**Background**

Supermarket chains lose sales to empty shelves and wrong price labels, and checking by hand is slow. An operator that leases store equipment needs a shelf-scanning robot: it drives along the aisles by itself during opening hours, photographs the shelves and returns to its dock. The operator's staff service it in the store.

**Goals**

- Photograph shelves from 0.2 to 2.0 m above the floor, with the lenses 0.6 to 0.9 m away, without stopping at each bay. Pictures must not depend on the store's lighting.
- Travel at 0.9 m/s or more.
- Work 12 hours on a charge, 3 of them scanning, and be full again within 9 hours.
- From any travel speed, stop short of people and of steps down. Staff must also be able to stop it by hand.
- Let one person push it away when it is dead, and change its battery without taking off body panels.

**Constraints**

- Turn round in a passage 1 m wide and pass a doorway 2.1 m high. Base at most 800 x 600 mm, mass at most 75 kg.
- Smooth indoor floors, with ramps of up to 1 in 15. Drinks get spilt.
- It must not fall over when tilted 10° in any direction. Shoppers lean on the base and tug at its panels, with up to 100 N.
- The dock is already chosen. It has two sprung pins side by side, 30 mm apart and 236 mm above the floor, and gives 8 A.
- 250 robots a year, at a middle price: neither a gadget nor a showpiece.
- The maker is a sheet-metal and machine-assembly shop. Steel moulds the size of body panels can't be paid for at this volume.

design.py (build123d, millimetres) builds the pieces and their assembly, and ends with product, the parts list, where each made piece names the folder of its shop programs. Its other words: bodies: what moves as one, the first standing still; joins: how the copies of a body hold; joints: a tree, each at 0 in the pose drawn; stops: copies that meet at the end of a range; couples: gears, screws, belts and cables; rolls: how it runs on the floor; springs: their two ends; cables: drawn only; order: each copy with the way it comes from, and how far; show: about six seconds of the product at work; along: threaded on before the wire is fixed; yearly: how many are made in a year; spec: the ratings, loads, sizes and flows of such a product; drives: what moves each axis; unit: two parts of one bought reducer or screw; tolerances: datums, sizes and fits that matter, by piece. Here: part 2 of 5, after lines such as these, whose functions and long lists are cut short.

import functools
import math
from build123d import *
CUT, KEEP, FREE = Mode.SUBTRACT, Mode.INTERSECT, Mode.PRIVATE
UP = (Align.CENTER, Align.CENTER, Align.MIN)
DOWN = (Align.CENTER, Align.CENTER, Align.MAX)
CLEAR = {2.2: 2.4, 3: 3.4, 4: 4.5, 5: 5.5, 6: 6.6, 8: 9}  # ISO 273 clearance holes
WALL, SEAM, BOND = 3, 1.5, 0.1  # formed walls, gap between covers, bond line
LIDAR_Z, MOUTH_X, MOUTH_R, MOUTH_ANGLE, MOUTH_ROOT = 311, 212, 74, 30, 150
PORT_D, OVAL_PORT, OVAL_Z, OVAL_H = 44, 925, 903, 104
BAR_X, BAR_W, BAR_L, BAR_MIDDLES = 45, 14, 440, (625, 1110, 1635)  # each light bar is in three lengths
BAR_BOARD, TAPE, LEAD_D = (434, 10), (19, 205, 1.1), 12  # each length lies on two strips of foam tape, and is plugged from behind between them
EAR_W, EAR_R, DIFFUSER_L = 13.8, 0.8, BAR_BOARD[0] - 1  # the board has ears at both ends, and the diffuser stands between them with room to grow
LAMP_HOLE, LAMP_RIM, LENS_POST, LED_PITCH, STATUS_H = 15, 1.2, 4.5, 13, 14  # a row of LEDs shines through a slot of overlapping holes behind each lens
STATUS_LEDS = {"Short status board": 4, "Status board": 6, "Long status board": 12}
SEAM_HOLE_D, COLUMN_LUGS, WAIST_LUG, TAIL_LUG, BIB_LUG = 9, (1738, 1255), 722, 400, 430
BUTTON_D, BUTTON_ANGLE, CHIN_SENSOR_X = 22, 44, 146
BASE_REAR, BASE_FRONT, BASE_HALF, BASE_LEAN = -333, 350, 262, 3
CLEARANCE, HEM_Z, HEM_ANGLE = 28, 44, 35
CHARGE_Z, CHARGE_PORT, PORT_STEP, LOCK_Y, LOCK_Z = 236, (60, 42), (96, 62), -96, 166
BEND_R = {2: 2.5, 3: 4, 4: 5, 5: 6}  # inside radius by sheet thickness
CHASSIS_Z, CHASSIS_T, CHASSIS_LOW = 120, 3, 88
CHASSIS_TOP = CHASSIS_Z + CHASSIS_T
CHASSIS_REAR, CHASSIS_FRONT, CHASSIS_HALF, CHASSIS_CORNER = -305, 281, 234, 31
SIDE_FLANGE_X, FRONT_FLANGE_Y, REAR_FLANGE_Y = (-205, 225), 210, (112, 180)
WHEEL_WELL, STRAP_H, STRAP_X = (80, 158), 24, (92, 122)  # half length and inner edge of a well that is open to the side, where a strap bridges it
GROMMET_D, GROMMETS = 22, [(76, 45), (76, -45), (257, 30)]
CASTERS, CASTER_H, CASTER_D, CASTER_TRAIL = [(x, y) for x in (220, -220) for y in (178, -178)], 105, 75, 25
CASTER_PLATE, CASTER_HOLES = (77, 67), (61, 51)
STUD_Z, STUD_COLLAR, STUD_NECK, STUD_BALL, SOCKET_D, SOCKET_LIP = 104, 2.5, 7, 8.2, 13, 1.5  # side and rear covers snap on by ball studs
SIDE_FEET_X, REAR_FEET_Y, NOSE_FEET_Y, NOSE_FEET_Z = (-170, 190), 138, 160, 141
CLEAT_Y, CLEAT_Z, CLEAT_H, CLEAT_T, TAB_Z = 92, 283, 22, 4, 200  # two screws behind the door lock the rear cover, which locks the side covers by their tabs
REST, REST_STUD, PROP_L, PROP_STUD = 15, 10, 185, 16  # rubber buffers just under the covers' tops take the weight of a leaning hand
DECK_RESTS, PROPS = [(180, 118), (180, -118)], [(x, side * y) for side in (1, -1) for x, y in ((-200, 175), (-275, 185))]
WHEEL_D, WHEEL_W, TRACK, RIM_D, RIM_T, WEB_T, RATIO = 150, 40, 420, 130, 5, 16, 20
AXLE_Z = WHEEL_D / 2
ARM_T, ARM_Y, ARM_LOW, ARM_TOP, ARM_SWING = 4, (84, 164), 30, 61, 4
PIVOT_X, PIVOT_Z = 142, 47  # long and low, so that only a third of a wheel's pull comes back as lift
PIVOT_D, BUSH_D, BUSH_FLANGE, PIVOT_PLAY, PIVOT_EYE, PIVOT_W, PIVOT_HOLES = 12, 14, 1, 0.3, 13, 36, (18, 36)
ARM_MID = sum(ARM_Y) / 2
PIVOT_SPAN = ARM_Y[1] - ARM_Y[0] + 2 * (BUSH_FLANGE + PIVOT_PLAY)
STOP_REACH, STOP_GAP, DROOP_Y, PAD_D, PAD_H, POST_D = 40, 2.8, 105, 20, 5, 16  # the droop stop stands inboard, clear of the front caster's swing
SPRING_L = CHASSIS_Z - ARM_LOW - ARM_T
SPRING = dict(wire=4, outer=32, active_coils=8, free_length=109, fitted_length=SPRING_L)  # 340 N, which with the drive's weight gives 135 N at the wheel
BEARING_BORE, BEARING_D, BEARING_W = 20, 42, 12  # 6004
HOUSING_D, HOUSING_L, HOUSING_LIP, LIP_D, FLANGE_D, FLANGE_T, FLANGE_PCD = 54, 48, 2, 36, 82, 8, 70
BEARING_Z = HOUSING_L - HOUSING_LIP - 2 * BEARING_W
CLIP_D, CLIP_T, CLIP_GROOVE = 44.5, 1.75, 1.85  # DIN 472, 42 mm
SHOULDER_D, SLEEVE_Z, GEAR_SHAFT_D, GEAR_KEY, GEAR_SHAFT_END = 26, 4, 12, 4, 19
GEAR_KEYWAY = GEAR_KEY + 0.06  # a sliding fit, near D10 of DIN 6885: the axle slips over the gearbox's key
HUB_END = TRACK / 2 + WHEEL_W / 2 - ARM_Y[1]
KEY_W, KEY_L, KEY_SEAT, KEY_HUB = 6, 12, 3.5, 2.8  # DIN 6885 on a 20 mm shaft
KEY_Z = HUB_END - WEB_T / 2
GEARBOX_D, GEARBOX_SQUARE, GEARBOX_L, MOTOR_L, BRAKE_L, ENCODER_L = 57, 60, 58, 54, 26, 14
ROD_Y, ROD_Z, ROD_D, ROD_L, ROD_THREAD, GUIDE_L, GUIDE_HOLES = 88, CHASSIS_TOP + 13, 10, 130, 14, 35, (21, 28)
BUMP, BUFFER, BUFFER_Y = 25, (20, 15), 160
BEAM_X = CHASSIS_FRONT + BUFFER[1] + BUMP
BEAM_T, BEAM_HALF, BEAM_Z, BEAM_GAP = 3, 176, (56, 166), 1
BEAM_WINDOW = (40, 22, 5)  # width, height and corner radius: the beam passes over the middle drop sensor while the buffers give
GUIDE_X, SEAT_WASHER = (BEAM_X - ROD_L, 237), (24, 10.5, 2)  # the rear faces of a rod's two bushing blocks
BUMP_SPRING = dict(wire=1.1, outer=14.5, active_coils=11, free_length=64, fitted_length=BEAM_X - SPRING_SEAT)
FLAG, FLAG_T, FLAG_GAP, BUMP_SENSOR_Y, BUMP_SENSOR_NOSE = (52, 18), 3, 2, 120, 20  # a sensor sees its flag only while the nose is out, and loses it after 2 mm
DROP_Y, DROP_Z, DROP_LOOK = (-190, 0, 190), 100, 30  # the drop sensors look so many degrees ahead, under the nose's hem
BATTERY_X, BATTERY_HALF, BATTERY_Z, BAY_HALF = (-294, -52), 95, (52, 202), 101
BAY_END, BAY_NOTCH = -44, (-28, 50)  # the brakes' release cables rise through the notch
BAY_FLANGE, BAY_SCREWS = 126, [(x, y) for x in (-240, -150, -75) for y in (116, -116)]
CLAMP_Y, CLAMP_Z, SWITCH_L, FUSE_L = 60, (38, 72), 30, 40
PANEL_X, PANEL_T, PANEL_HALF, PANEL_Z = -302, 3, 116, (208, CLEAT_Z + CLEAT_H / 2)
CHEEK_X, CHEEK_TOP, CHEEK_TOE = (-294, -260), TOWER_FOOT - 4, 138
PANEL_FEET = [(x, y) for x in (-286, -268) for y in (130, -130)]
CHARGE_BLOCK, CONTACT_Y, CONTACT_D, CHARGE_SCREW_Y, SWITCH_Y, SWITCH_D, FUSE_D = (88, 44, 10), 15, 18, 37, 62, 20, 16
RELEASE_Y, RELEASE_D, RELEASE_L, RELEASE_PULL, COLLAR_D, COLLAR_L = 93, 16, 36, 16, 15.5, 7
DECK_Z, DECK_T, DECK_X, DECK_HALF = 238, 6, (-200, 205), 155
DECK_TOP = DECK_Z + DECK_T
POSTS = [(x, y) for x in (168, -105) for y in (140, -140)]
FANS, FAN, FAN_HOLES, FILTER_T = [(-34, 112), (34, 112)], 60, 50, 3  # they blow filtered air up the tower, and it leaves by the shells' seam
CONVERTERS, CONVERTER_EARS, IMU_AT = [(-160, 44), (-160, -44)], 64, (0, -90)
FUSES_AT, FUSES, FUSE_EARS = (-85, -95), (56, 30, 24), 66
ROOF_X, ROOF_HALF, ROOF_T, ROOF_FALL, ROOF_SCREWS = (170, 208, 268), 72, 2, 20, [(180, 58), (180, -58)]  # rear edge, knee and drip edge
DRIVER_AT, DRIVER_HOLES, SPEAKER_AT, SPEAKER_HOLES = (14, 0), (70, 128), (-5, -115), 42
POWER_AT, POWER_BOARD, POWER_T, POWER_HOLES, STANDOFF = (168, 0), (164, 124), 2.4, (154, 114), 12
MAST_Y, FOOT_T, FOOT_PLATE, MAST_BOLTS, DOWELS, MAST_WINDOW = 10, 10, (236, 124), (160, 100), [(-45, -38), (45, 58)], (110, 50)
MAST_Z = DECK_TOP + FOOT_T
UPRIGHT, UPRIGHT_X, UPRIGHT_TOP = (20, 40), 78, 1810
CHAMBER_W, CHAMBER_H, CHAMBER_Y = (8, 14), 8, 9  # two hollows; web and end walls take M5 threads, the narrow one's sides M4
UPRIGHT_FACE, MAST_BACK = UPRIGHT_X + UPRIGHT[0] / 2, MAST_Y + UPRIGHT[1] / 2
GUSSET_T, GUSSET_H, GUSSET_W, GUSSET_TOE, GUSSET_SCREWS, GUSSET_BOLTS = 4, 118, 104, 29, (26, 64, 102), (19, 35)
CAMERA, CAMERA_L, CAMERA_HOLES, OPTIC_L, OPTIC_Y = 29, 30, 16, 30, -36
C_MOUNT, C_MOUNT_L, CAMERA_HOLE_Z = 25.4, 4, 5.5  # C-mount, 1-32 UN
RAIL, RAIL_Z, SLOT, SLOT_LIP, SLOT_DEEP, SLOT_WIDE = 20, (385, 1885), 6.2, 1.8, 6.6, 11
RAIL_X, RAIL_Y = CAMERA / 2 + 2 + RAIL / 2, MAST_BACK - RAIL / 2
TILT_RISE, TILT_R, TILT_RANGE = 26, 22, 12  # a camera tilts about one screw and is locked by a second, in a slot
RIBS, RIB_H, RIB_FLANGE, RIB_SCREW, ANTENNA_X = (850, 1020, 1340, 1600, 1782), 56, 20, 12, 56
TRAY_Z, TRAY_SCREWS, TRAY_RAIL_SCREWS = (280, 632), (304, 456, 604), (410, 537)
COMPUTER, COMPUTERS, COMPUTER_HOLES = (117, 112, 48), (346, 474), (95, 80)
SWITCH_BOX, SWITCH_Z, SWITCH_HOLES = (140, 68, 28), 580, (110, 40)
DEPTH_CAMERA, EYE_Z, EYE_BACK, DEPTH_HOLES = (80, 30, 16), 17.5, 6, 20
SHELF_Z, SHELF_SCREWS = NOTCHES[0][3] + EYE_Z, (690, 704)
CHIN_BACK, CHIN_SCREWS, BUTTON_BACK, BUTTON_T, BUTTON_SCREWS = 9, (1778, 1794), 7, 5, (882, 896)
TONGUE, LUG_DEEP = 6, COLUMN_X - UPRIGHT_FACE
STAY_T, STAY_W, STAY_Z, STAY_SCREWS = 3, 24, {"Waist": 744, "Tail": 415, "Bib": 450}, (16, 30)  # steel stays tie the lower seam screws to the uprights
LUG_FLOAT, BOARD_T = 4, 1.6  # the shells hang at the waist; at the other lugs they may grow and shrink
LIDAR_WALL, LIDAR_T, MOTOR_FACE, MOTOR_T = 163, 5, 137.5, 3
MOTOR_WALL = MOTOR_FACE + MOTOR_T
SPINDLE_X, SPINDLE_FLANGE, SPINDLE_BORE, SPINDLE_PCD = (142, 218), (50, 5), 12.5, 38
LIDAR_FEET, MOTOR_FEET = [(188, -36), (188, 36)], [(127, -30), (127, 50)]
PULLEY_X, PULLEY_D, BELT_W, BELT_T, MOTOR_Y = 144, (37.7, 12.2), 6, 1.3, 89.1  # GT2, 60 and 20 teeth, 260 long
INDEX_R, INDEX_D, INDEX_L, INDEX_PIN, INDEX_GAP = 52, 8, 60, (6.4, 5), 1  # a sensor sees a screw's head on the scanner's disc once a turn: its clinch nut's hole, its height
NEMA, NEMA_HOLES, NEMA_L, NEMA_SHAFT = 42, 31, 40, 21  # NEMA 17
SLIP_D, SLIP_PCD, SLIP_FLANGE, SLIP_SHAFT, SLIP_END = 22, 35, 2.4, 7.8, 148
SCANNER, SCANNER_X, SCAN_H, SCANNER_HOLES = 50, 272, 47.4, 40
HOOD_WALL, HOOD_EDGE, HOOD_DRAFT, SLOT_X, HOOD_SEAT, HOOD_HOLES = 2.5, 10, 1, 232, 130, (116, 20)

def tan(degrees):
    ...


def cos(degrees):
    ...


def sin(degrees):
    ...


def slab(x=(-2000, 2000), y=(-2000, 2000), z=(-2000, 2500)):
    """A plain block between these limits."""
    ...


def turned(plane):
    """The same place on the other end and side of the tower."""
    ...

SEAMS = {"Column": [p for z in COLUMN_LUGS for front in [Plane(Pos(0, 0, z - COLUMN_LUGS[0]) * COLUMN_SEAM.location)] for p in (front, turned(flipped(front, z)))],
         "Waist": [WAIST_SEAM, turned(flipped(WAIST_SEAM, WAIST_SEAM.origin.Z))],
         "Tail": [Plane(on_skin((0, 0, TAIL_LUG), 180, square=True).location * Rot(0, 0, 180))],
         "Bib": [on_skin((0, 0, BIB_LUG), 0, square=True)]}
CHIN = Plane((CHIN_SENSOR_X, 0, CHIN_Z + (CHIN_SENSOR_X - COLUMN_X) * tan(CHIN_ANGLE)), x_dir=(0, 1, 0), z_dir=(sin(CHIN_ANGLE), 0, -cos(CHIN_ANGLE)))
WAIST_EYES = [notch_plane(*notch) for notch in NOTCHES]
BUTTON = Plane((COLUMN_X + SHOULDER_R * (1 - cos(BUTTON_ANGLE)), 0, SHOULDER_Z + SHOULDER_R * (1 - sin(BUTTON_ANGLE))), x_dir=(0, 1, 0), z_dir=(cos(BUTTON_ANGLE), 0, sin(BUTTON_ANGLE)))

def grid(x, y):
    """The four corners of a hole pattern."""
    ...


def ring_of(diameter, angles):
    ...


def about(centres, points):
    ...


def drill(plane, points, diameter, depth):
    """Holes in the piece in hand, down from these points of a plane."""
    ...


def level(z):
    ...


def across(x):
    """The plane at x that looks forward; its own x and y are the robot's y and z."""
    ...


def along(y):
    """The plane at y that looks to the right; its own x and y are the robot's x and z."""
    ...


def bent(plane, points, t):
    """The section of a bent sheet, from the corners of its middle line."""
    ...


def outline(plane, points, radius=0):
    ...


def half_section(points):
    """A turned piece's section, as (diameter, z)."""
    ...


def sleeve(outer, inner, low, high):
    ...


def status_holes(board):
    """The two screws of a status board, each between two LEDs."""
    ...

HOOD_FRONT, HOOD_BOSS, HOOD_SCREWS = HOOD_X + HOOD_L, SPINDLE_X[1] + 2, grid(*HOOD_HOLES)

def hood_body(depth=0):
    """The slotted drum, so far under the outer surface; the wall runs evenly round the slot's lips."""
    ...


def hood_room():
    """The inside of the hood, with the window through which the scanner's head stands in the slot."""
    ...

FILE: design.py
def make_hood():
    """The drum that rolls with the scanner, open behind; the laser looks out through its slot. x is its axis."""
    with BuildPart() as hood:
        add(hood_body())
        add(hood_room(), mode=CUT)
    return hood.part


# ======== Chassis ========
def inner_face(outer, z):
    """Where a cover's inner face lies at this height."""
    return abs(outer) - (z - HEM_Z) * tan(BASE_LEAN) - WALL / cos(BASE_LEAN)


SIDE_STUDS = [(x, STUD_Z) for x in SIDE_FEET_X]
REAR_STUDS = [(side * REAR_FEET_Y, STUD_Z) for side in (1, -1)]
NOSE_FEET = [(side * NOSE_FEET_Y, NOSE_FEET_Z) for side in (1, -1)]
STRAP_SCREWS = [(way * x, STUD_Z) for way in (1, -1) for x in STRAP_X]
STOPS = [(PIVOT_X + way * STOP_REACH, side * y) for side in (1, -1) for way, y in ((-1, ARM_MID), (1, DROOP_Y))]
PIVOT_SCREWS = about([(PIVOT_X, ARM_MID), (PIVOT_X, -ARM_MID)], grid(*PIVOT_HOLES))
CASTER_SCREWS = about(CASTERS, grid(*CASTER_HOLES))
GUIDES = [(x + GUIDE_L / 2, side * ROD_Y) for side in (1, -1) for x in GUIDE_X]
GUIDE_SCREWS = about(GUIDES, grid(*GUIDE_HOLES))
DRIVER_SCREWS = about([DRIVER_AT], grid(*DRIVER_HOLES))
SPEAKER_SCREWS = about([SPEAKER_AT], grid(SPEAKER_HOLES, SPEAKER_HOLES))
POWER_SCREWS = about([POWER_AT], grid(*POWER_HOLES))
BUMP_SENSORS = [(GUIDE_X[0] + FLAG_GAP + BUMP_SENSOR_NOSE, side * BUMP_SENSOR_Y) for side in (1, -1)]
BUMP_SENSOR_SCREWS = about(BUMP_SENSORS, [(0, -6), (0, 6)])
BUFFERS = [(side * BUFFER_Y, DROP_Z) for side in (1, -1)]
DROP_SCREWS = [(y + k * 13, DROP_Z) for y in DROP_Y for k in (-1, 1)]


def make_chassis():
    t, middle, (well_x, well_y) = CHASSIS_T, CHASSIS_Z + CHASSIS_T / 2, WHEEL_WELL
    relief = t + BEND_R[t] + 5
    front, rear, edge, bay = CHASSIS_FRONT - relief, CHASSIS_REAR + relief, CHASSIS_HALF - relief, BAY_HALF + 2
    with BuildPart() as chassis:
        half = [(front, edge), (well_x, edge), (well_x, well_y), (-well_x, well_y), (-well_x, edge), (rear + CHASSIS_CORNER, edge), (rear, edge - CHASSIS_CORNER),
                (rear, bay), (BAY_END, bay), (BAY_END, BAY_NOTCH[1]), BAY_NOTCH]
        extrude(outline(level(CHASSIS_Z), half + [(x, -y) for x, y in reversed(half)], 4), t, dir=(0, 0, 1))
        for side in (1, -1):
            wall = side * (CHASSIS_HALF - t / 2)
            for start, end in ((SIDE_FLANGE_X[0], -well_x), (well_x, SIDE_FLANGE_X[1])):
                extrude(bent(across(start), [(side * (edge - relief), middle), (wall, middle), (wall, CHASSIS_LOW)], t), end - start, dir=(1, 0, 0))
            wall = CHASSIS_REAR + t / 2
            extrude(bent(along(side * REAR_FLANGE_Y[0]), [(rear + relief, middle), (wall, middle), (wall, CHASSIS_LOW)], t), REAR_FLANGE_Y[1] - REAR_FLANGE_Y[0], dir=(0, side, 0))
        extrude(bent(Plane.XZ, [(front - relief, middle), (CHASSIS_FRONT - t / 2, middle), (CHASSIS_FRONT - t / 2, CHASSIS_LOW)], t), FRONT_FLANGE_Y, both=True)
        for points, diameter in ((GROMMETS, GROMMET_D), ([SPEAKER_AT], 44), (CASTER_SCREWS, 8.7), (POSTS, CLEAR[8]), (STOPS, CLEAR[6]), (PROPS, 6),
                                 (GUIDE_SCREWS, CLEAR[5]), (BAY_SCREWS + PANEL_FEET, 6.4), (PIVOT_SCREWS, CLEAR[4]),
                                 (DRIVER_SCREWS + SPEAKER_SCREWS + POWER_SCREWS + BUMP_SENSOR_SCREWS, 3)):
            drill(level(CHASSIS_TOP), points, diameter, t)
        for points, diameter in ((SIDE_STUDS, SOCKET_D), (STRAP_SCREWS, 6.4)):
            drill(along(-CHASSIS_HALF), points, diameter, 2 * CHASSIS_HALF)
        drill(across(CHASSIS_REAR + t), REAR_STUDS, SOCKET_D, t)
        for points, diameter in ((DROP_SCREWS, 3), ([(y, DROP_Z) for y in DROP_Y], 8), (BUFFERS, 5)):
            drill(across(CHASSIS_FRONT), points, diameter, t)
    return chassis.part


def make_well_strap():
    """Joins the side flanges across a wheel's well; without it the wheel slides off its axle."""
    with BuildPart() as strap:
        with BuildSketch():
            with Locations((0, STUD_Z + 2)):
                RectangleRounded(2 * STRAP_X[1] + 20, STRAP_H, 4)
        extrude(amount=CHASSIS_T)
        drill(level(CHASSIS_T), STRAP_SCREWS, CLEAR[5], CHASSIS_T)
    return strap.part


def make_cover_prop():
    with BuildPart() as prop:
        Cylinder(POST_D / 2, PROP_L, align=UP)
        chamfer(prop.edges().filter_by(GeomType.CIRCLE), 0.5)
        drill(level(PROP_L), [(0, 0)], 4, REST_STUD + 3)
        drill(level(STOP_THREAD), [(0, 0)], 6, STOP_THREAD)
    return prop.part


def make_caster_spacer():
    with BuildPart() as spacer:
        with BuildSketch():
            RectangleRounded(*CASTER_PLATE, 6)
            Circle(22, mode=CUT)
        extrude(amount=CHASSIS_Z - CASTER_H)
        drill(level(CHASSIS_Z - CASTER_H), grid(*CASTER_HOLES), CLEAR[6], CHASSIS_Z - CASTER_H)
    return spacer.part


def make_battery_tray():
    rear, front = BATTERY_X
    floor, wall, top = BATTERY_Z[0] - 1, BAY_HALF - 1, CHASSIS_TOP + 1
    with BuildPart() as tray:
        half = [(BAY_FLANGE, top), (wall, top), (wall, floor)]
        extrude(bent(across(rear + 8), half + [(-y, z) for y, z in reversed(half)], 2), front - rear - 14, dir=(1, 0, 0))
        add(slab(x=(rear, rear + 36), z=(CHASSIS_Z - 4, 200)), mode=CUT)
        extrude(bent(Plane.XZ, [(rear + 1, CLAMP_Z[0] - 8), (rear + 1, floor), (front + 1, floor), (front + 1, floor + 34)], 2), CLAMP_Y + 14, both=True)
        drill(level(top + 1), BAY_SCREWS, CLEAR[5], 2)
        drill(across(rear + 2), [(-CLAMP_Y, CLAMP_Z[0]), (CLAMP_Y, CLAMP_Z[0])], 6.4, 2)
    return tray.part


CLAMP_SCREWS = [(side * CLAMP_Y, z) for z in CLAMP_Z for side in (1, -1)]
CLEAT_SCREWS = [(side * CLEAT_Y, CLEAT_Z) for side in (1, -1)]


def make_battery_clamp():
    with BuildPart() as clamp:
        with BuildSketch():
            with Locations((0, sum(CLAMP_Z) / 2)):
                RectangleRounded(2 * CLAMP_Y + 20, CLAMP_Z[1] - CLAMP_Z[0] + 17, 4)
        extrude(amount=2)
        drill(level(2), CLAMP_SCREWS, CLEAR[5], 2)
    return clamp.part


def make_rear_panel():
    """A bridge over the battery, for the charging block, the main switch, the fuse and the brakes' release knobs."""
    t, (low, top), (rear, front) = PANEL_T, PANEL_Z, CHEEK_X
    face, cheek, sole = PANEL_X + t / 2, PANEL_HALF - t / 2, CHASSIS_TOP + t / 2
    with BuildPart() as panel:
        extrude(bent(level(low), [(front, cheek), (face, cheek), (face, -cheek), (front, -cheek)], t), CHEEK_TOP - low, dir=(0, 0, 1))
        for side in (1, -1):
            extrude(bent(across(rear), [(side * cheek, low), (side * cheek, sole), (side * CHEEK_TOE, sole)], t), front - rear, dir=(1, 0, 0))
        fillet(panel.edges().filter_by(Axis.Y).group_by(Axis.Z)[-1].group_by(Axis.X)[-1], 6)
        with BuildSketch(across(PANEL_X)):
            with Locations((0, (low + top) / 2)):
                RectangleRounded(2 * BAY_HALF, top - low, 6)
        extrude(amount=t)
        for ys, diameter in (((SWITCH_Y,), SWITCH_D + 0.3), ((-SWITCH_Y,), FUSE_D + 0.3), ((-RELEASE_Y, RELEASE_Y), RELEASE_D + 0.3),
                             ((-CONTACT_Y, CONTACT_Y), COLLAR_D + 0.5), ((-CHARGE_SCREW_Y, CHARGE_SCREW_Y), CLEAR[4])):
            drill(across(PANEL_X + t), [(y, CHARGE_Z) for y in ys], diameter, t)
        drill(across(PANEL_X + t), CLEAT_SCREWS, 6.4, t)
        drill(level(CHASSIS_TOP + t), PANEL_FEET, CLEAR[5], t)
    return panel.part


CONTACT_H, CONTACT_FLOOR, CONTACT_STEM, CONTACT_THREAD = 8, 2.5, 8, 10
CONTACT_END, CONTACTS = -CONTACT_FLOOR - COLLAR_L, [(-CONTACT_Y, 0), (CONTACT_Y, 0)]


def make_charge_block():
    """Its collars pass through the panel, and keep the leads' lugs 4 mm off the steel."""
    with BuildPart() as block:
        with BuildSketch():
            RectangleRounded(*CHARGE_BLOCK[:2], 8)
        extrude(amount=CHARGE_BLOCK[2])
        chamfer(block.faces().sort_by(Axis.Z)[-1].edges(), 2)
        with Locations(CONTACTS):
            Cylinder(COLLAR_D / 2, COLLAR_L, align=DOWN)
        drill(level(CHARGE_BLOCK[2]), CONTACTS, CONTACT_D + 0.5, CHARGE_BLOCK[2] - CONTACT_FLOOR)
        drill(level(CONTACT_FLOOR), CONTACTS, CONTACT_STEM + 0.5, -CONTACT_END)
        drill(level(8), [(-CHARGE_SCREW_Y, 0), (CHARGE_SCREW_Y, 0)], 5, 8)
    return block.part


def make_charge_contact():
    """Its stem passes through the block, so that the screw clamps the lead's lug on metal."""
    with BuildPart() as contact:
        revolve(half_section([(0, CONTACT_END), (CONTACT_STEM, CONTACT_END), (CONTACT_STEM, 0), (CONTACT_D - 1, 0), (CONTACT_D, 0.5), (CONTACT_D, CONTACT_H - 0.5),
                              (CONTACT_D - 1, CONTACT_H), (0, CONTACT_H)]), Axis.Z)
        drill(level(CONTACT_END + CONTACT_THREAD), [(0, 0)], 4, CONTACT_THREAD)
    return contact.part


def make_bumper_beam():
    """A channel whose flanges back the nose, and take a kick off the nose's feet."""
    web, low, high = BEAM_X + BEAM_T / 2, BEAM_Z[0] + BEAM_T / 2, BEAM_Z[1] - BEAM_T / 2
    with BuildPart() as beam:
        lower, upper = [(inner_face(BASE_FRONT, z) - BEAM_GAP, z) for z in (low, high)]
        extrude(bent(Plane.XZ, [lower, (web, low), (web, high), upper], BEAM_T), BEAM_HALF, both=True)
        drill(across(BEAM_X + BEAM_T), [(-ROD_Y, ROD_Z), (ROD_Y, ROD_Z)], CLEAR[6], BEAM_T)
        drill(across(BEAM_X + BEAM_T), NOSE_FEET, CLEAR[5], BEAM_T)
        with BuildSketch(across(BEAM_X)):
            with Locations((DROP_Y[1], DROP_Z)):
                RectangleRounded(*BEAM_WINDOW)
        extrude(amount=BEAM_T, mode=CUT)
    return beam.part


def make_bumper_flag():
    """On a rod's rear end: it stops the nose on the way out, and stands before a sensor. Its origin is on the rod."""
    with BuildPart() as flag:
        with BuildSketch():
            with Locations((FLAG[0] / 2 - 12, 0)):
                RectangleRounded(*FLAG, 3)
        extrude(amount=FLAG_T)
        drill(level(FLAG_T), [(0, 0)], CLEAR[6], FLAG_T)
    return flag.part


def coil(spring):
    return sleeve(spring["outer"], spring["outer"] - 2 * spring["wire"], 0, spring["fitted_length"])


def make_bumper_spring():
    return coil(BUMP_SPRING)


# ======== Drive wheels ========
BOLT_RING = ring_of(FLANGE_PCD, (45, 135, 225, 315))
PILOT_D, BUSH_SEAT, RING_SEAT_D = BEARING_D + 0.5, BUSH_D - 0.02, BEARING_D - 0.01  # K7


@functools.cache
def make_left_arm():
    """A channel from the gearbox to the pivot; its inner wall and part of its web run on to the droop stop."""
    inner, outer = ARM_Y
    half, web = GEARBOX_SQUARE / 2, ARM_LOW + ARM_T / 2
    root, bend, end, tail = half + 1, ARM_LOW + ARM_T + BEND_R[ARM_T], PIVOT_X + PIVOT_EYE, PIVOT_X + STOP_REACH + PAD_D / 2
    with BuildPart() as arm:
        extrude(bent(across(root), [(inner + ARM_T / 2, ARM_TOP), (inner + ARM_T / 2, web), (outer - ARM_T / 2, web), (outer - ARM_T / 2, ARM_TOP)], ARM_T), tail - root, dir=(1, 0, 0))
        with BuildSketch(level(ARM_LOW)):
            with Locations((end, DROOP_Y + PAD_D / 2 + 3)):
                RectangleRounded(tail, outer, 6, align=Align.MIN)
        extrude(amount=ARM_TOP, mode=CUT)
        extrude(outline(along(outer), [(root, bend), (end, bend), (end, ARM_TOP), (root, AXLE_Z + half)]), ARM_T, dir=(0, -1, 0))
        with BuildSketch(along(outer)) as seat:
            with Locations((0.5, AXLE_Z)):
                Rectangle(GEARBOX_SQUARE + 1, GEARBOX_SQUARE)
            fillet(seat.vertices().group_by(Axis.X)[0], 5)
        extrude(amount=ARM_T)
        face = along(outer - ARM_T)
        drill(face, [(0, AXLE_Z)], PILOT_D, ARM_T)
        drill(face, about([(0, AXLE_Z)], BOLT_RING), CLEAR[5], ARM_T)
        drill(along(inner), [(PIVOT_X, PIVOT_Z)], BUSH_SEAT, outer - inner)
    return arm.part


def make_right_arm():
    with BuildPart() as arm:
        add(make_left_arm())
        mirror(about=Plane.XZ, mode=Mode.REPLACE)
    return arm.part


def make_pivot_bracket():
    """Its origin is the middle of the pivot."""
    leg, top = (PIVOT_SPAN + ARM_T) / 2, CHASSIS_Z - PIVOT_Z
    half = [(PIVOT_EYE, -PIVOT_EYE), (PIVOT_EYE, 0), (PIVOT_W / 2, top / 2), (PIVOT_W / 2, top)]
    with BuildPart() as bracket:
        extrude(bent(Plane.YZ, [(-leg, -PIVOT_EYE), (-leg, top - ARM_T / 2), (leg, top - ARM_T / 2), (leg, -PIVOT_EYE)], ARM_T), PIVOT_W / 2, both=True)
        extrude(outline(Plane.XZ, half + [(-x, z) for x, z in reversed(half)]), PIVOT_SPAN, both=True, mode=KEEP)
        fillet(bracket.edges().filter_by(Axis.Y).group_by(Axis.Z)[0], 10)
        drill(along(-PIVOT_SPAN), [(0, 0)], PIVOT_D, 2 * PIVOT_SPAN)
        drill(level(top), grid(*PIVOT_HOLES), 4, ARM_T)
    return bracket.part


PIN_CLIP = PIVOT_SPAN / 2 + ARM_T + 0.2
PIN_D, PIN_GROOVE, PIN_GROOVE_D, PIN_END = PIVOT_D - 0.05, 1.3, 9, PIN_CLIP + 4  # DIN 6799, 9 mm


def make_pivot_pin():
    half = [(PIN_D, PIN_CLIP), (PIN_GROOVE_D, PIN_CLIP), (PIN_GROOVE_D, PIN_CLIP + PIN_GROOVE), (PIN_D, PIN_CLIP + PIN_GROOVE), (PIN_D, PIN_END - 0.8), (PIN_D - 1.6, PIN_END), (0, PIN_END)]
    with BuildPart() as pin:
        revolve(half_section([(d, -z) for d, z in reversed(half)] + half), Axis.Z)
    return pin.part


STOP_L, STOP_THREAD, POST_THREAD, AXLE_THREAD = SPRING_L - PAD_H - STOP_GAP, 18, 20, 18


def make_stop_post():
    with BuildPart() as post:
        Cylinder(POST_D / 2, STOP_L, align=DOWN)
        chamfer(post.edges().filter_by(GeomType.CIRCLE), 0.5)
        drill(level(0), [(0, 0)], 6, STOP_THREAD)
    return post.part


def make_wheel_spring():
    return coil(SPRING)


def make_bearing_housing():
    """For two 6004 bearings; the wheels and the lidar share it."""
    seat, clip = HOUSING_L - HOUSING_LIP, BEARING_Z - CLIP_GROOVE
    with BuildPart() as housing:
        revolve(half_section([
            (BEARING_D + 1, 0), (FLANGE_D - 1, 0), (FLANGE_D, 0.5), (FLANGE_D, FLANGE_T), (HOUSING_D, FLANGE_T), (HOUSING_D, HOUSING_L - 1), (HOUSING_D - 2, HOUSING_L),
            (LIP_D, HOUSING_L), (LIP_D, seat), (RING_SEAT_D, seat), (RING_SEAT_D, BEARING_Z), (CLIP_D, BEARING_Z), (CLIP_D, clip), (RING_SEAT_D, clip), (RING_SEAT_D, 0.5)]), Axis.Z)
        drill(level(FLANGE_T), BOLT_RING, CLEAR[5], FLANGE_T)
    return housing.part


SEAT_D, AXLE_END = BEARING_BORE + 0.01, HUB_END - 0.5  # k6


def make_axle():
    """z is measured from the swing arm's outer face."""
    with BuildPart() as axle:
        revolve(half_section([(0, SLEEVE_Z), (SHOULDER_D - 1, SLEEVE_Z), (SHOULDER_D, SLEEVE_Z + 0.5), (SHOULDER_D, BEARING_Z), (SEAT_D, BEARING_Z),
                              (SEAT_D, AXLE_END - 0.8), (SEAT_D - 1.6, AXLE_END), (0, AXLE_END)]), Axis.Z)
        drill(level(GEAR_SHAFT_END + 1), [(0, 0)], GEAR_SHAFT_D, GEAR_SHAFT_END)
        drill(level(AXLE_END), [(0, 0)], 8, AXLE_THREAD)
        with BuildSketch(across(BEARING_BORE / 2 - KEY_SEAT)):
            with Locations((0, KEY_Z)):
                SlotOverall(KEY_L, KEY_W, rotation=90)
        extrude(amount=KEY_W, mode=CUT)
        with BuildSketch(across(GEAR_SHAFT_D / 2 - 1)):
            with Locations((0, SLEEVE_Z)):
                SlotOverall(2 * (GEAR_SHAFT_END - 1 - SLEEVE_Z), GEAR_KEYWAY, rotation=90)
        extrude(amount=SHOULDER_D, mode=CUT)
    return axle.part


SPACER_BORE = BEARING_BORE + 0.25


def make_hub_spacer():
    return sleeve(SHOULDER_D, SPACER_BORE, 0, HUB_END - WEB_T - HOUSING_L + HOUSING_LIP)


HUB_BORE, HUB_HOLES, HUB_HOLE_D = BEARING_BORE + 0.04, ring_of(76, range(36, 360, 72)), 25


def make_hub():
    """z is measured from the wheel's outer face."""
    with BuildPart() as hub:
        revolve(half_section([(HUB_BORE, 0), (RIM_D - 2, 0), (RIM_D, -1), (RIM_D, 1 - WHEEL_W), (RIM_D - 2, -WHEEL_W), (RIM_D - 2 * RIM_T, -WHEEL_W),
                              (RIM_D - 2 * RIM_T, -WEB_T), (HUB_BORE + 1, -WEB_T), (HUB_BORE, 0.5 - WEB_T)]), Axis.Z)
        add(slab(x=(0, BEARING_BORE / 2 + KEY_HUB), y=(-KEY_W / 2, KEY_W / 2)), mode=CUT)
        drill(level(0), HUB_HOLES, HUB_HOLE_D, WEB_T)
    return hub.part


# ======== Deck and mast ========
MAST_SCREWS = about([(0, MAST_Y)], grid(*MAST_BOLTS))
TOE_SCREWS = [(way * (UPRIGHT_FACE + GUSSET_BOLTS[0]), MAST_Y + k * GUSSET_BOLTS[1]) for way in (1, -1) for k in (1, -1)]
FAN_SCREWS = about(FANS, grid(FAN_HOLES, FAN_HOLES))
CONVERTER_SCREWS = about(CONVERTERS, [(0, -CONVERTER_EARS / 2), (0, CONVERTER_EARS / 2)])
IMU_SCREWS = about([IMU_AT], [(-15, 0), (15, 0)])
FUSE_SCREWS = about([FUSES_AT], [(-FUSE_EARS / 2, 0), (FUSE_EARS / 2, 0)])
DECK_WAYS, DECK_WAY, DECK_WAY_R = [(140, -85), (-150, 105)], (50, 34), 10
POST_L, DOWEL_SEAT = DECK_Z - CHASSIS_TOP, 5.97  # for ISO 2338 pins, 6 m6


def make_deck_post():
    with BuildPart() as post:
        Cylinder(POST_D / 2, POST_L, align=UP)
        chamfer(post.edges().filter_by(GeomType.CIRCLE), 0.5)
        drill(level(POST_L), [(0, 0)], 8, POST_THREAD)
        drill(level(POST_THREAD), [(0, 0)], 8, POST_THREAD)
    return post.part


def make_deck():
    rear, front = DECK_X
    with BuildPart() as deck:
        with BuildSketch(level(DECK_Z)) as plan:
            half = [(front, DECK_HALF - 30), (front - 22, DECK_HALF), (rear + 60, DECK_HALF), (rear, DECK_HALF - 50)]
            Polygon(*half, *[(x, -y) for x, y in reversed(half)], align=None)
            fillet(plan.vertices(), 10)
            with Locations((0, MAST_Y)):
                RectangleRounded(*MAST_WINDOW, 10, mode=CUT)
            with Locations(DECK_WAYS):
                RectangleRounded(*DECK_WAY, DECK_WAY_R, mode=CUT)
        extrude(amount=DECK_T)
        for points, diameter in ((FANS, FAN - 4), (POSTS, CLEAR[8]), (MAST_SCREWS, 10.5), (DOWELS, DOWEL_SEAT), (LIDAR_FEET, 5), (IMU_SCREWS, 3),
                                 (FAN_SCREWS + CONVERTER_SCREWS + FUSE_SCREWS + ROOF_SCREWS + MOTOR_FEET + DECK_RESTS, 4)):
            drill(level(DECK_TOP), points, diameter, DECK_T)
    return deck.part


def make_drip_roof():
    """Under the deck's front edge and the lidar's hood: it leads spills forward, past the power board."""
    (rear, knee, front), middle = ROOF_X, DECK_Z - ROOF_T / 2
    with BuildPart() as roof:
        extrude(bent(Plane.XZ, [(rear, middle), (knee, middle), (front, middle - (front - knee) * tan(ROOF_FALL))], ROOF_T), ROOF_HALF, both=True)
        drill(level(DECK_Z), ROOF_SCREWS, CLEAR[4], ROOF_T)
    return roof.part


def make_mast_foot():
    with BuildPart() as foot:
        with BuildSketch():
            with Locations((0, MAST_Y)):
                RectangleRounded(*FOOT_PLATE, 6)
                RectangleRounded(*MAST_WINDOW, 10, mode=CUT)
        extrude(amount=FOOT_T)
        for points, diameter in ((MAST_SCREWS, CLEAR[8]), (DOWELS, 6.1), (TOE_SCREWS, 6)):
            drill(level(FOOT_T), points, diameter, FOOT_T)
    return foot.part


def make_gusset():
    """Its origin is at the foot of the upright's outer face."""
    with BuildPart() as gusset:
        extrude(bent(Plane.XZ, [(GUSSET_T / 2, GUSSET_H), (GUSSET_T / 2, GUSSET_T / 2), (GUSSET_TOE, GUSSET_T / 2)], GUSSET_T), GUSSET_W / 2, both=True)
        half = [(GUSSET_W / 2, 0), (GUSSET_W / 2, 22), (UPRIGHT[1] / 2, GUSSET_H)]
        extrude(outline(Plane.YZ, half + [(-y, z) for y, z in reversed(half)]), GUSSET_TOE, both=True, mode=KEEP)
        drill(across(GUSSET_T), [(0, z) for z in GUSSET_SCREWS], CLEAR[5], GUSSET_T)
        drill(level(GUSSET_T), [(GUSSET_BOLTS[0], k * GUSSET_BOLTS[1]) for k in (1, -1)], CLEAR[6], GUSSET_T)
    return gusset.part


RIB_SCREWS = [z + k * RIB_SCREW for z in RIBS for k in (-1, 1)]


def stay_screws(seam):
    return tuple(STAY_Z[seam] + rise for rise in STAY_SCREWS)


def upright_holes(way):
    """The tapped holes of the front (1) or rear (-1) upright: where each lies on its face, its thread and its depth."""
    width, depth = UPRIGHT
    skin = COLUMN_LUGS + CHIN_SCREWS + stay_screws("Waist") + (SHELF_SCREWS + BUTTON_SCREWS + stay_screws("Bib") if way > 0 else stay_screws("Tail"))
    outer = [(0, MAST_Z + z, 5, width) for z in GUSSET_SCREWS] + [(-MAST_Y, z, 4, (width - CHAMBER_W[0]) / 2) for z in sorted(skin)]
    return ([(Plane((way * width / 2, y, z), z_dir=(way, 0, 0)), d, deep) for y, z, d, deep in outer]
            + [(Plane((0, depth / 2, z), z_dir=(0, 1, 0)), 5, (depth - CHAMBER_H) / 2 - CHAMBER_Y) for z in list(TRAY_SCREWS) + RIB_SCREWS])


def upright_section():
    with BuildSketch() as section:
        RectangleRounded(*UPRIGHT, 1)
        for y, width in zip((-CHAMBER_Y, CHAMBER_Y), CHAMBER_W):
            with Locations((0, y)):
                RectangleRounded(width, CHAMBER_H, 0.8, mode=CUT)
    return section.sketch


def upright(way):
    """The front (1) or rear (-1) upright, about its own axis, at its height in the robot."""
    with BuildPart() as tube:
        extrude(level(MAST_Z) * upright_section(), UPRIGHT_TOP - MAST_Z)
        for place, thread, deep in upright_holes(way):
            drill(place, [(0, 0)], thread, deep)
    return tube.part


def make_front_upright():
    return upright(1)


def make_rear_upright():
    return upright(-1)


def rail_outline():
    """20 x 20 section with four 6 mm slots for M5 nuts."""
    a, lip, core = RAIL / 2, RAIL / 2 - SLOT_LIP, RAIL / 2 - SLOT_DEEP
    half = [(a, a - 1), (a, SLOT / 2), (lip, SLOT / 2), (lip, SLOT_WIDE / 2), (SLOT_WIDE / 2 + 1.2, SLOT_WIDE / 2), (core, core - 1.2)]
    side = [(x, -y) for x, y in half] + half[::-1]
    return [(round(x * cos(t) - y * sin(t), 3), round(x * sin(t) + y * cos(t), 3)) for t in range(0, 360, 90) for x, y in side]


def make_camera_rail():
    with BuildPart() as rail:
        extrude(outline(Plane.XY, rail_outline()), RAIL_Z[1] - RAIL_Z[0], dir=(0, 0, 1))
    return rail.part


def channel(low, high, flange):
    """A channel on the uprights' backs; its web lies on y = 0."""
    return bent(Plane.YZ, [(flange, low + 1), (1, low + 1), (1, high - 1), (flange, high - 1)], 2)


def make_rib():
    with BuildPart() as rib:
        extrude(channel(-RIB_H / 2, RIB_H / 2, RIB_FLANGE), UPRIGHT_FACE - 1, both=True)
        drill(along(0), grid(2 * UPRIGHT_X, 2 * RIB_SCREW) + [(RAIL_X, 0)], CLEAR[5], 2)
        drill(along(0), [(x, 0) for x in (-50, -12, 52)], 24, 2)
        drill(level(RIB_H / 2), [(k * ANTENNA_X, 12.5) for k in (-1, 1)], CLEAR[6], 2)
    return rib.part


COMPUTER_SCREWS = about([(0, z) for z in COMPUTERS], grid(*COMPUTER_HOLES)) + about([(0, SWITCH_Z)], grid(*SWITCH_HOLES))
TRAY_FIXINGS = [(k * UPRIGHT_X, z) for z in TRAY_SCREWS for k in (1, -1)]


def make_computer_tray():
    with BuildPart() as tray:
        extrude(channel(*TRAY_Z, 14), UPRIGHT_FACE - 1, both=True)
        drill(along(0), TRAY_FIXINGS + [(RAIL_X, z) for z in TRAY_RAIL_SCREWS], CLEAR[5], 2)
        drill(along(0), COMPUTER_SCREWS, CLEAR[3], 2)
        drill(along(0), [(-10, z) for z in COMPUTERS], 50, 2)
    return tray.part


CAMERA_FACE = OPTIC_Y + OPTIC_L - RAIL_Y  # from the tilt screw
CAMERA_SCREWS = [(CAMERA_FACE + CAMERA_HOLE_Z, k * CAMERA_HOLES / 2 - TILT_RISE) for k in (-1, 1)]


def make_camera_plate():
    """Its origin is at the tilt screw; x runs to the robot's left, y up."""
    low = -TILT_RISE - CAMERA / 2
    with BuildPart() as plate:
        with BuildSketch() as shape:
            Polygon((CAMERA_FACE - 1, low), (2, low), (9.8, 0), (9.8, TILT_R + 7), (-9.8, TILT_R + 7), (-9.8, 8), (CAMERA_FACE - 1, low + CAMERA), align=None)
            fillet(shape.vertices(), 3)
            SlotArc(Edge.make_three_point_arc(*ring_of(2 * TILT_R, (90 - TILT_RANGE, 90, 90 + TILT_RANGE))), CLEAR[5], mode=CUT)
        extrude(amount=2)
        drill(level(2), [(0, 0)], CLEAR[5], 2)
        drill(level(2), CAMERA_SCREWS, CLEAR[3], 2)
    return plate.part


WAIST_CAMERAS = [plane.location * Pos(0, 0, -EYE_BACK) * Rot(0, 0, 0 if k else 180) for k, plane in enumerate(WAIST_EYES)]
BASE_HOLES = [Pos(k * DEPTH_HOLES / 2, -EYE_Z, -DEPTH_CAMERA[2] / 2) * Rot(90, 0, 0) for k in (-1, 1)]
BACK_HOLES = [Pos(k * DEPTH_HOLES / 2, 0, -DEPTH_CAMERA[2]) * Rot(180, 0, 0) for k in (-1, 1)]


def make_waist_bracket():
    """The side depth cameras stand on it, and the front one hangs under it."""
    with BuildPart() as bracket:
        leg = UPRIGHT_FACE + 1.5
        extrude(bent(Plane.XZ, [(leg, SHELF_SCREWS[1] + 7), (leg, SHELF_Z + 1.5), (120, SHELF_Z + 1.5)], 3), 14, both=True)
        extrude(outline(level(SHELF_Z), [(100, -62), (113, -62), (158, -29), (158, 29), (113, 62), (100, 62)], 4), 3, dir=(0, 0, 1))
        drill(level(SHELF_Z + 3), [(p.X, p.Y) for camera in WAIST_CAMERAS for hole in BASE_HOLES for p in [(camera * hole).position]], CLEAR[3], 3)
        drill(across(UPRIGHT_FACE + 3), [(0, z) for z in SHELF_SCREWS], CLEAR[4], 3)
    return bracket.part


def outrigger(place, deep, reach, screws, t):
    """The section of a strip from the upright's outer face to a face that lies so deep under a place on the skin."""
    middle, slope, leg = place.from_local_coords((0, 0, -deep - t / 2)), place.y_dir * math.copysign(1, place.y_dir.X), UPRIGHT_FACE + t / 2
    knee, tip = middle + slope * ((leg - middle.X) / slope.X), middle + slope * reach
    end = max(screws) + 8 if screws[0] > knee.Z else min(screws) - 8
    return bent(Plane.XZ, [(leg, end), (leg, knee.Z), (tip.X, tip.Z)], t)

def make_head_bracket():
    with BuildPart() as bracket:
        extrude(outrigger(CHIN, CHIN_BACK + DEPTH_CAMERA[2], 12, CHIN_SCREWS, 2), 16, both=True)
        drill(CHIN.offset(-CHIN_BACK - DEPTH_CAMERA[2]), [(k * DEPTH_HOLES / 2, 0) for k in (-1, 1)], CLEAR[3], 2)
        drill(across(UPRIGHT_FACE + 2), [(0, z) for z in CHIN_SCREWS], CLEAR[4], 2)
    return bracket.part


def make_button_bracket():
    """Thick enough for a fist on the button."""
    with BuildPart() as bracket:
        extrude(outrigger(BUTTON, BUTTON_BACK, 18, BUTTON_SCREWS, BUTTON_T), 20, both=True)
        drill(BUTTON.offset(-BUTTON_BACK), [(0, 0)], BUTTON_D + 0.3, BUTTON_T)  # 22 mm panel hole
        drill(across(UPRIGHT_FACE + BUTTON_T), [(0, z) for z in BUTTON_SCREWS], CLEAR[4], BUTTON_T)
    return bracket.part


def stay(seam, place):
    """A cranked strip from the front upright's outer face to the underside of a seam's lugs."""
    seat, leg, z = place.offset(-LUG_DEEP), UPRIGHT_FACE + STAY_T / 2, STAY_Z[seam]
    middle, slope = seat.offset(-STAY_T / 2).origin, place.y_dir * math.copysign(1, place.y_dir.Z)
    knee, tip = middle + slope * ((z - middle.Z) / slope.Z), middle - slope * 9
    with BuildPart() as strip:
        extrude(bent(Plane.XZ, [(leg, stay_screws(seam)[1] + 8), (leg, z), (knee.X, z), (tip.X, tip.Z)], STAY_T), STAY_W / 2, both=True)
        drill(seat, [(0, 0)], 4, STAY_T)
        drill(across(UPRIGHT_FACE + STAY_T), [(0, z) for z in stay_screws(seam)], CLEAR[4], STAY_T)
    return strip.part


def make_waist_stay():
    return stay("Waist", SEAMS["Waist"][0])


def make_tail_stay():
    return stay("Tail", turned(SEAMS["Tail"][0]))


def make_bib_stay():
    return stay("Bib", SEAMS["Bib"][0])


# ======== Lidar roll ========
SLIP_SCREWS = about([(0, LIDAR_Z)], ring_of(SLIP_PCD, (90, 210, 330)))
NEMA_SCREWS = about([(MOTOR_Y, LIDAR_Z)], grid(NEMA_HOLES, NEMA_HOLES))
SPINDLE_SCREWS = ring_of(SPINDLE_PCD, (90, 210, 330))
SPINDLE_SHOULDER, SPINDLE_CLIP = LIDAR_WALL + HOUSING_L - HOUSING_LIP, LIDAR_WALL + BEARING_Z


def make_lidar_bracket():
    wall, sole = LIDAR_WALL - LIDAR_T / 2, DECK_TOP + LIDAR_T / 2
    with BuildPart() as bracket:
        extrude(bent(Plane.XZ, [(wall, LIDAR_Z + 38), (wall, sole), (LIDAR_FEET[0][0] + 13, sole)], LIDAR_T), 45, both=True)
        fillet(bracket.edges().filter_by(Axis.X).group_by(Axis.Z)[-1], 16)
        with BuildSketch(across(LIDAR_WALL)):
            with Locations((0, LIDAR_Z + INDEX_R - 12)):
                SlotCenterToCenter(24, 24, rotation=90)
        extrude(amount=-LIDAR_T)
        drill(across(LIDAR_WALL), [(0, LIDAR_Z + INDEX_R)], INDEX_D + 0.3, LIDAR_T)
        drill(across(LIDAR_WALL), [(0, LIDAR_Z)], 34, LIDAR_T)
        drill(across(LIDAR_WALL), about([(0, LIDAR_Z)], BOLT_RING), 5, LIDAR_T)
        drill(level(DECK_TOP + LIDAR_T), LIDAR_FEET, CLEAR[5], LIDAR_T)
    return bracket.part


def make_motor_bracket():
    """Carries the slip ring and the roll motor, whose slots tension the belt."""
    wall, sole = MOTOR_WALL - MOTOR_T / 2, DECK_TOP + MOTOR_T / 2
    with BuildPart() as bracket:
        extrude(bent(along(-38), [(wall, LIDAR_Z + 26), (wall, sole), (MOTOR_FEET[0][0] - 7, sole)], MOTOR_T), MOTOR_Y + 24 + 38, dir=(0, 1, 0))
        fillet(bracket.edges().filter_by(Axis.X).group_by(Axis.Z)[-1], 6)
        with BuildSketch(across(MOTOR_WALL)):
            with Locations(NEMA_SCREWS):
                SlotCenterToCenter(3, CLEAR[3])
            with Locations((MOTOR_Y, LIDAR_Z)):
                SlotCenterToCenter(3, 22.5)
        extrude(amount=-MOTOR_T, mode=CUT)
        drill(across(MOTOR_WALL), [(0, LIDAR_Z)], 16, MOTOR_T)
        drill(across(MOTOR_WALL), SLIP_SCREWS, 3, MOTOR_T)
        drill(level(DECK_TOP + MOTOR_T), MOTOR_FEET, CLEAR[4], MOTOR_T)
    return bracket.part


SPINDLE_GROOVE, SPINDLE_GROOVE_D = 1.3, 19  # DIN 471, 20 mm
PULLEY_L, GRUB_Z, SPINDLE_FLAT, FLAT_L = 14.5, 11.8, 9.4, 8  # the pulley's set screw bears on a flat


def make_spindle():
    """Hollow for the scanner's leads; its z is the robot's x."""
    rear, front = SPINDLE_X
    flange, back = SPINDLE_FLANGE[0], front - SPINDLE_FLANGE[1]
    with BuildPart() as spindle:
        revolve(half_section([
            (SPINDLE_BORE, rear), (SEAT_D - 1.6, rear), (SEAT_D, rear + 0.8), (SEAT_D, SPINDLE_CLIP - SPINDLE_GROOVE), (SPINDLE_GROOVE_D, SPINDLE_CLIP - SPINDLE_GROOVE),
            (SPINDLE_GROOVE_D, SPINDLE_CLIP), (SEAT_D, SPINDLE_CLIP), (SEAT_D, SPINDLE_SHOULDER), (SHOULDER_D, SPINDLE_SHOULDER), (SHOULDER_D, back),
            (flange, back), (flange, front), (SPINDLE_BORE, front)]), Axis.Z)
        drill(level(front), SPINDLE_SCREWS, 4, SPINDLE_FLANGE[1])
        with Locations((SPINDLE_FLAT, 0, PULLEY_X + GRUB_Z)):
            Box(2, SEAT_D, FLAT_L, align=(Align.MIN, Align.CENTER, Align.CENTER), mode=CUT)
    return spindle.part


def make_scanner_bracket():
    """A disc on the spindle's flange with a shelf for the scanner; x is the roll axis."""
    rear, shelf = SPINDLE_X[1], -SCAN_H - 1
    with BuildPart() as bracket:
        with Locations(across(rear)):
            Cylinder(HOOD_SEAT / 2, 2, align=UP)
        add(slab(z=(shelf + 8, 100)), mode=KEEP)
        extrude(bent(Plane.XZ, [(rear + 1, -20), (rear + 1, shelf), (SCANNER_X + SCANNER / 2, shelf)], 2), SCANNER / 2 + 1, both=True)
        for points, diameter in (([(0, 0)], 26), (SPINDLE_SCREWS, CLEAR[4]), (HOOD_SCREWS, CLEAR[3]), ([(0, INDEX_R)], INDEX_PIN[0])):
            drill(across(rear + 2), points, diameter, 2)
        drill(level(-SCAN_H), [(SCANNER_X, k * SCANNER_HOLES / 2) for k in (-1, 1)], CLEAR[3], 2)
    return bracket.part


# ======== Circuit boards ========
def board(size, holes, diameter, thickness=BOARD_T):
    with BuildPart() as laminate:
        with BuildSketch():
            RectangleRounded(*size, 2)
            if holes:
                with Locations(holes):
                    Circle(diameter / 2, mode=CUT)
        extrude(amount=thickness)
    return laminate.part


def make_power_board():
    return board(POWER_BOARD, grid(*POWER_HOLES), 3.2, POWER_T)


def status_size(name):
    return LED_PITCH * STATUS_LEDS[name] - 4, STATUS_H


def status_board(name):
    return board(status_size(name), status_holes(name), CLEAR[2.2])


def make_short_status_board():
    return status_board("Short status board")


def make_status_board():
    return status_board("Status board")


def make_long_status_board():
    return status_board("Long status board")


def make_light_board():
    """As long as its rail. Its ears pass between the rail's lips, and keep the diffuser from sliding down."""
    length, width = BAR_BOARD
    with BuildPart() as laminate:
        with BuildSketch():
            Rectangle(BAR_L, EAR_W)
            with GridLocations(0, width + EAR_W, 1, 2):
                RectangleRounded(length, EAR_W, EAR_R, mode=CUT)
        extrude(amount=BOARD_T)
    return laminate.part


CAP_HEAD = {3: (5.5, 2.5), 4: (7, 3), 5: (8.5, 4), 6: (10, 5), 8: (13, 6)}  # ISO 4762: head, key
BUTTON_HEAD = {3: (5.7, 1.65, 2), 4: (7.6, 2.2, 2.5), 5: (9.5, 2.75, 3), 6: (10.5, 3.3, 4), 8: (14, 4.4, 5)}  # ISO 7380: head, height, key


def hexagon(flats, low):
    with BuildSketch(level(low)) as shape:
        RegularPolygon(flats / 2, 6, major_radius=False)
    return shape.sketch


def shank(d, length):
    return [(0, -length), (0.77 * d, -length), (d, 0.12 * d - length), (d, 0)]


@functools.cache
def make_cap_screw(d, length):
    head, key = CAP_HEAD[d]
    with BuildPart() as screw:
        revolve(half_section(shank(d, length) + [(head, 0), (head, 0.9 * d), (0.9 * head, d), (0, d)]), Axis.Z)
        extrude(hexagon(key, 0.45 * d), d, mode=CUT)
    return screw.part


@functools.cache
def make_button_screw(d, length):
    head, height, key = BUTTON_HEAD[d]
    with BuildPart() as screw:
        revolve(half_section(shank(d, length) + [(head, 0), (head, 0.15 * height), (0.85 * head, 0.5 * height), (1.25 * key, height), (0, height)]), Axis.Z)
        extrude(hexagon(key, 0.4 * height), d, mode=CUT)
    return screw.part


def make_tapping_screw():
    with BuildPart() as screw:
        revolve(half_section([(0, -6.5), (0.4, -6.5), (2.2, -4.7), (2.2, 0), (4.2, 0), (4.2, 1), (2.8, 1.8), (0, 1.8)]), Axis.Z)
    return screw.part


def make_set_screw():
    with BuildPart() as screw:
        revolve(half_section(shank(3, 4) + [(0, 0)]), Axis.Z)
        extrude(hexagon(1.5, -1.5), 2, mode=CUT)
    return screw.part


def make_nut(d, flats, height):
    with BuildPart() as nut:
        extrude(hexagon(flats, 0), height)
        drill(level(height), [(0, 0)], d, height)
    return nut.part


def make_clinch_stud():
    with BuildPart() as stud:
        revolve(half_section([(d, -z) for d, z in shank(6, PROP_STUD)] + [(0, 0)]), Axis.Z)
    return stud.part


def make_ball_stud():
    """Its collar lies on a cover's foot, and its ball behind the socket."""
    neck = STUD_COLLAR + 2 * SOCKET_LIP + CHASSIS_T
    with BuildPart() as stud:
        revolve(half_section(shank(5, 7) + [(STUD_NECK, 0), (STUD_NECK, neck + 1), (0, neck + 1)]), Axis.Z)
        extrude(hexagon(10, 0), STUD_COLLAR)
        with Locations((0, 0, neck + math.sqrt(STUD_BALL ** 2 - STUD_NECK ** 2) / 2)):
            Sphere(STUD_BALL / 2)
    return stud.part


def make_stud_socket():
    half = [(STUD_NECK, CHASSIS_T / 2 + SOCKET_LIP), (SOCKET_D + 0.5, CHASSIS_T / 2 + SOCKET_LIP), (SOCKET_D + 2.4, CHASSIS_T / 2), (SOCKET_D, CHASSIS_T / 2)]
    with BuildPart() as socket:
        revolve(half_section(half + [(d, -z) for d, z in reversed(half)]), Axis.Z)
    return socket.part


def make_tape():
    with BuildPart() as tape:
        Box(*TAPE, align=UP)
    return tape.part


def make_cover_glass():
    with BuildPart() as glass:
        Cylinder(PORT_D / 2 - 0.5, 2, align=DOWN)
    return glass.part


def make_clinch_nut(d, shank_d, body, height):
    with BuildPart() as nut:
        revolve(half_section([(d, -0.9), (shank_d, -0.9), (shank_d, 0), (body, 0), (body, height), (d, height)]), Axis.Z)
    return nut.part


def make_insert(d, length):
    return sleeve(d + 1, d, -length, 0)


def make_washer(outer, bore, thickness):
    return sleeve(outer, bore, 0, thickness)


def make_slot_nut():
    """Lies under the slot's lips; the slot runs along its y."""
    with BuildPart() as nut:
        extrude(outline(Plane.XZ, [(-5, 0), (5, 0), (5, -1.5), (3, -3.6), (-3, -3.6), (-5, -1.5)]), 6, both=True)
        drill(level(0), [(0, 0)], 5, 4)
    return nut.part


def make_dowel():
    with BuildPart() as dowel:
        Cylinder(3, 16, align=UP)
        chamfer(dowel.edges().filter_by(GeomType.CIRCLE), 0.6)
    return dowel.part


def make_standoff():
    with BuildPart() as standoff:
        extrude(hexagon(5.5, 0), STANDOFF)
        Cylinder(1.5, 5, align=DOWN)
        drill(level(STANDOFF), [(0, 0)], 3, 7)
    return standoff.part


def make_circlip(outer, inner, thickness, gap):
    with BuildPart() as clip:
        add(sleeve(outer, inner, 0, thickness))
        add(slab(x=(0, outer), y=(-gap / 2, gap / 2)), mode=CUT)
    return clip.part


def make_grommet():
    with BuildPart() as grommet:
        lip = GROMMET_D + 4
        revolve(half_section([(16, 2), (lip, 2), (lip, 0), (GROMMET_D, 0), (GROMMET_D, -CHASSIS_T), (lip, -CHASSIS_T), (lip - 2, -CHASSIS_T - 2), (16, -CHASSIS_T - 2)]), Axis.Z)
    return grommet.part


def make_edge_guard():
    """Channel strip round a cable way of the deck."""
    with BuildPart() as guard:
        for grow, low, high, mode in ((2, -DECK_T - 2, -DECK_T, Mode.ADD), (0, -DECK_T, 0, Mode.ADD), (2, 0, 2, Mode.ADD), (-2, -DECK_T - 2, 2, CUT)):
            with BuildSketch(level(low)):
                RectangleRounded(DECK_WAY[0] + 2 * grow, DECK_WAY[1] + 2 * grow, DECK_WAY_R + grow)
            extrude(amount=high - low, mode=mode)
    return guard.part


def make_cover_rest():
    with BuildPart() as rest:
        revolve(half_section(shank(4, REST_STUD) + [(REST, 0), (REST, REST - 1), (REST - 2, REST), (0, REST)]), Axis.Z)
    return rest.part


def make_pad():
    with BuildPart() as pad:
        Cone(0.42 * PAD_D, PAD_D / 2, PAD_H, align=DOWN)
    return pad.part


def make_bush():
    with BuildPart() as bush:
        revolve(half_section([(PIVOT_D + 0.03, BUSH_FLANGE), (20, BUSH_FLANGE), (20, 0), (BUSH_D, 0), (BUSH_D, -6), (PIVOT_D + 0.03, -6)]), Axis.Z)
    return bush.part


def make_inner_ring():
    with BuildPart() as ring:
        revolve(half_section([(BEARING_BORE + 1.2, 0), (27, 0), (27, BEARING_W), (BEARING_BORE + 1.2, BEARING_W), (BEARING_BORE, BEARING_W - 0.6), (BEARING_BORE, 0.6)]), Axis.Z)
    return ring.part


def make_outer_ring():
    with BuildPart() as ring:
        revolve(half_section([(27.1, 0.4), (35, 0.4), (35, 0), (BEARING_D - 1.2, 0), (BEARING_D, 0.6), (BEARING_D, BEARING_W - 0.6), (BEARING_D - 1.2, BEARING_W),
                              (35, BEARING_W), (35, BEARING_W - 0.4), (27.1, BEARING_W - 0.4)]), Axis.Z)
    return ring.part


def make_key():
    with BuildPart() as key:
        with BuildSketch(Plane.YZ):
            SlotOverall(KEY_L - 0.1, KEY_W - 0.02, rotation=90)
        extrude(amount=KEY_W)
    return key.part


def make_tyre():
    with BuildPart() as tyre:
        add(sleeve(WHEEL_D, RIM_D + BOND, -WHEEL_W, 0))
        fillet(tyre.edges().filter_by(GeomType.CIRCLE).group_by(SortBy.RADIUS)[-1], 5)
    return tyre.part


# The gearmotor's z is measured from the swing arm's outer face.
GEARBOX_BACK = -ARM_T - GEARBOX_L
MOTOR_BACK = GEARBOX_BACK - MOTOR_L
BRAKE_BACK = MOTOR_BACK - BRAKE_L
CARRIER_Z, ROTOR_D = -44, 8


def make_gearbox():
    with BuildPart() as case:
        revolve(half_section([(ROTOR_D + 0.1, GEARBOX_BACK), (GEARBOX_D, GEARBOX_BACK), (GEARBOX_D, -ARM_T), (BEARING_D - 0.04, -ARM_T), (BEARING_D - 0.04, 3),
                              (15.06, 3), (15.06, -20), (44, -20), (44, CARRIER_Z - 8), (ROTOR_D + 0.1, CARRIER_Z - 8)]), Axis.Z)
        with BuildSketch(level(-ARM_T)):
            RectangleRounded(GEARBOX_SQUARE, GEARBOX_SQUARE, 5)
            Circle(20, mode=CUT)
        extrude(amount=-10)
        drill(level(-ARM_T), BOLT_RING, 5, 10)
    return case.part


def make_gearbox_output():
    with BuildPart() as carrier:
        revolve(half_section([(0, CARRIER_Z), (42, CARRIER_Z), (42, -20.1), (15, -20.1), (15, 3), (GEAR_SHAFT_D - 0.02, 3), (GEAR_SHAFT_D - 0.02, GEAR_SHAFT_END - 0.5),
                              (GEAR_SHAFT_D - 1, GEAR_SHAFT_END), (0, GEAR_SHAFT_END)]), Axis.Z)
        with BuildSketch(across(GEAR_SHAFT_D / 2 - 2)):
            with Locations((0, 11.5)):
                SlotOverall(12, GEAR_KEY - 0.04, rotation=90)
        extrude(amount=3.5)
    return carrier.part


def make_drive_stator():
    with BuildPart() as stator:
        revolve(half_section([(ROTOR_D + 0.06, MOTOR_BACK), (GEARBOX_D - 3, MOTOR_BACK), (GEARBOX_D, MOTOR_BACK + 1.5), (GEARBOX_D, GEARBOX_BACK - 1), (GEARBOX_D - 2, GEARBOX_BACK),
                              (ROTOR_D + 0.06, GEARBOX_BACK), (ROTOR_D + 0.06, GEARBOX_BACK - 8), (29, GEARBOX_BACK - 8), (29, MOTOR_BACK + 8), (ROTOR_D + 0.06, MOTOR_BACK + 8)]), Axis.Z)
    return stator.part


def make_drive_rotor():
    with BuildPart() as rotor:
        end = BRAKE_BACK - ENCODER_L + 3
        revolve(half_section([(0, end), (ROTOR_D, end), (ROTOR_D, MOTOR_BACK + 8.1), (28, MOTOR_BACK + 8.1), (28, GEARBOX_BACK - 8.1), (ROTOR_D, GEARBOX_BACK - 8.1),
                              (ROTOR_D, CARRIER_Z - 0.5), (0, CARRIER_Z - 0.5)]), Axis.Z)
    return rotor.part


LEVER_Z, LEVER_RING = (MOTOR_BACK + BRAKE_BACK) / 2, (36, 43)
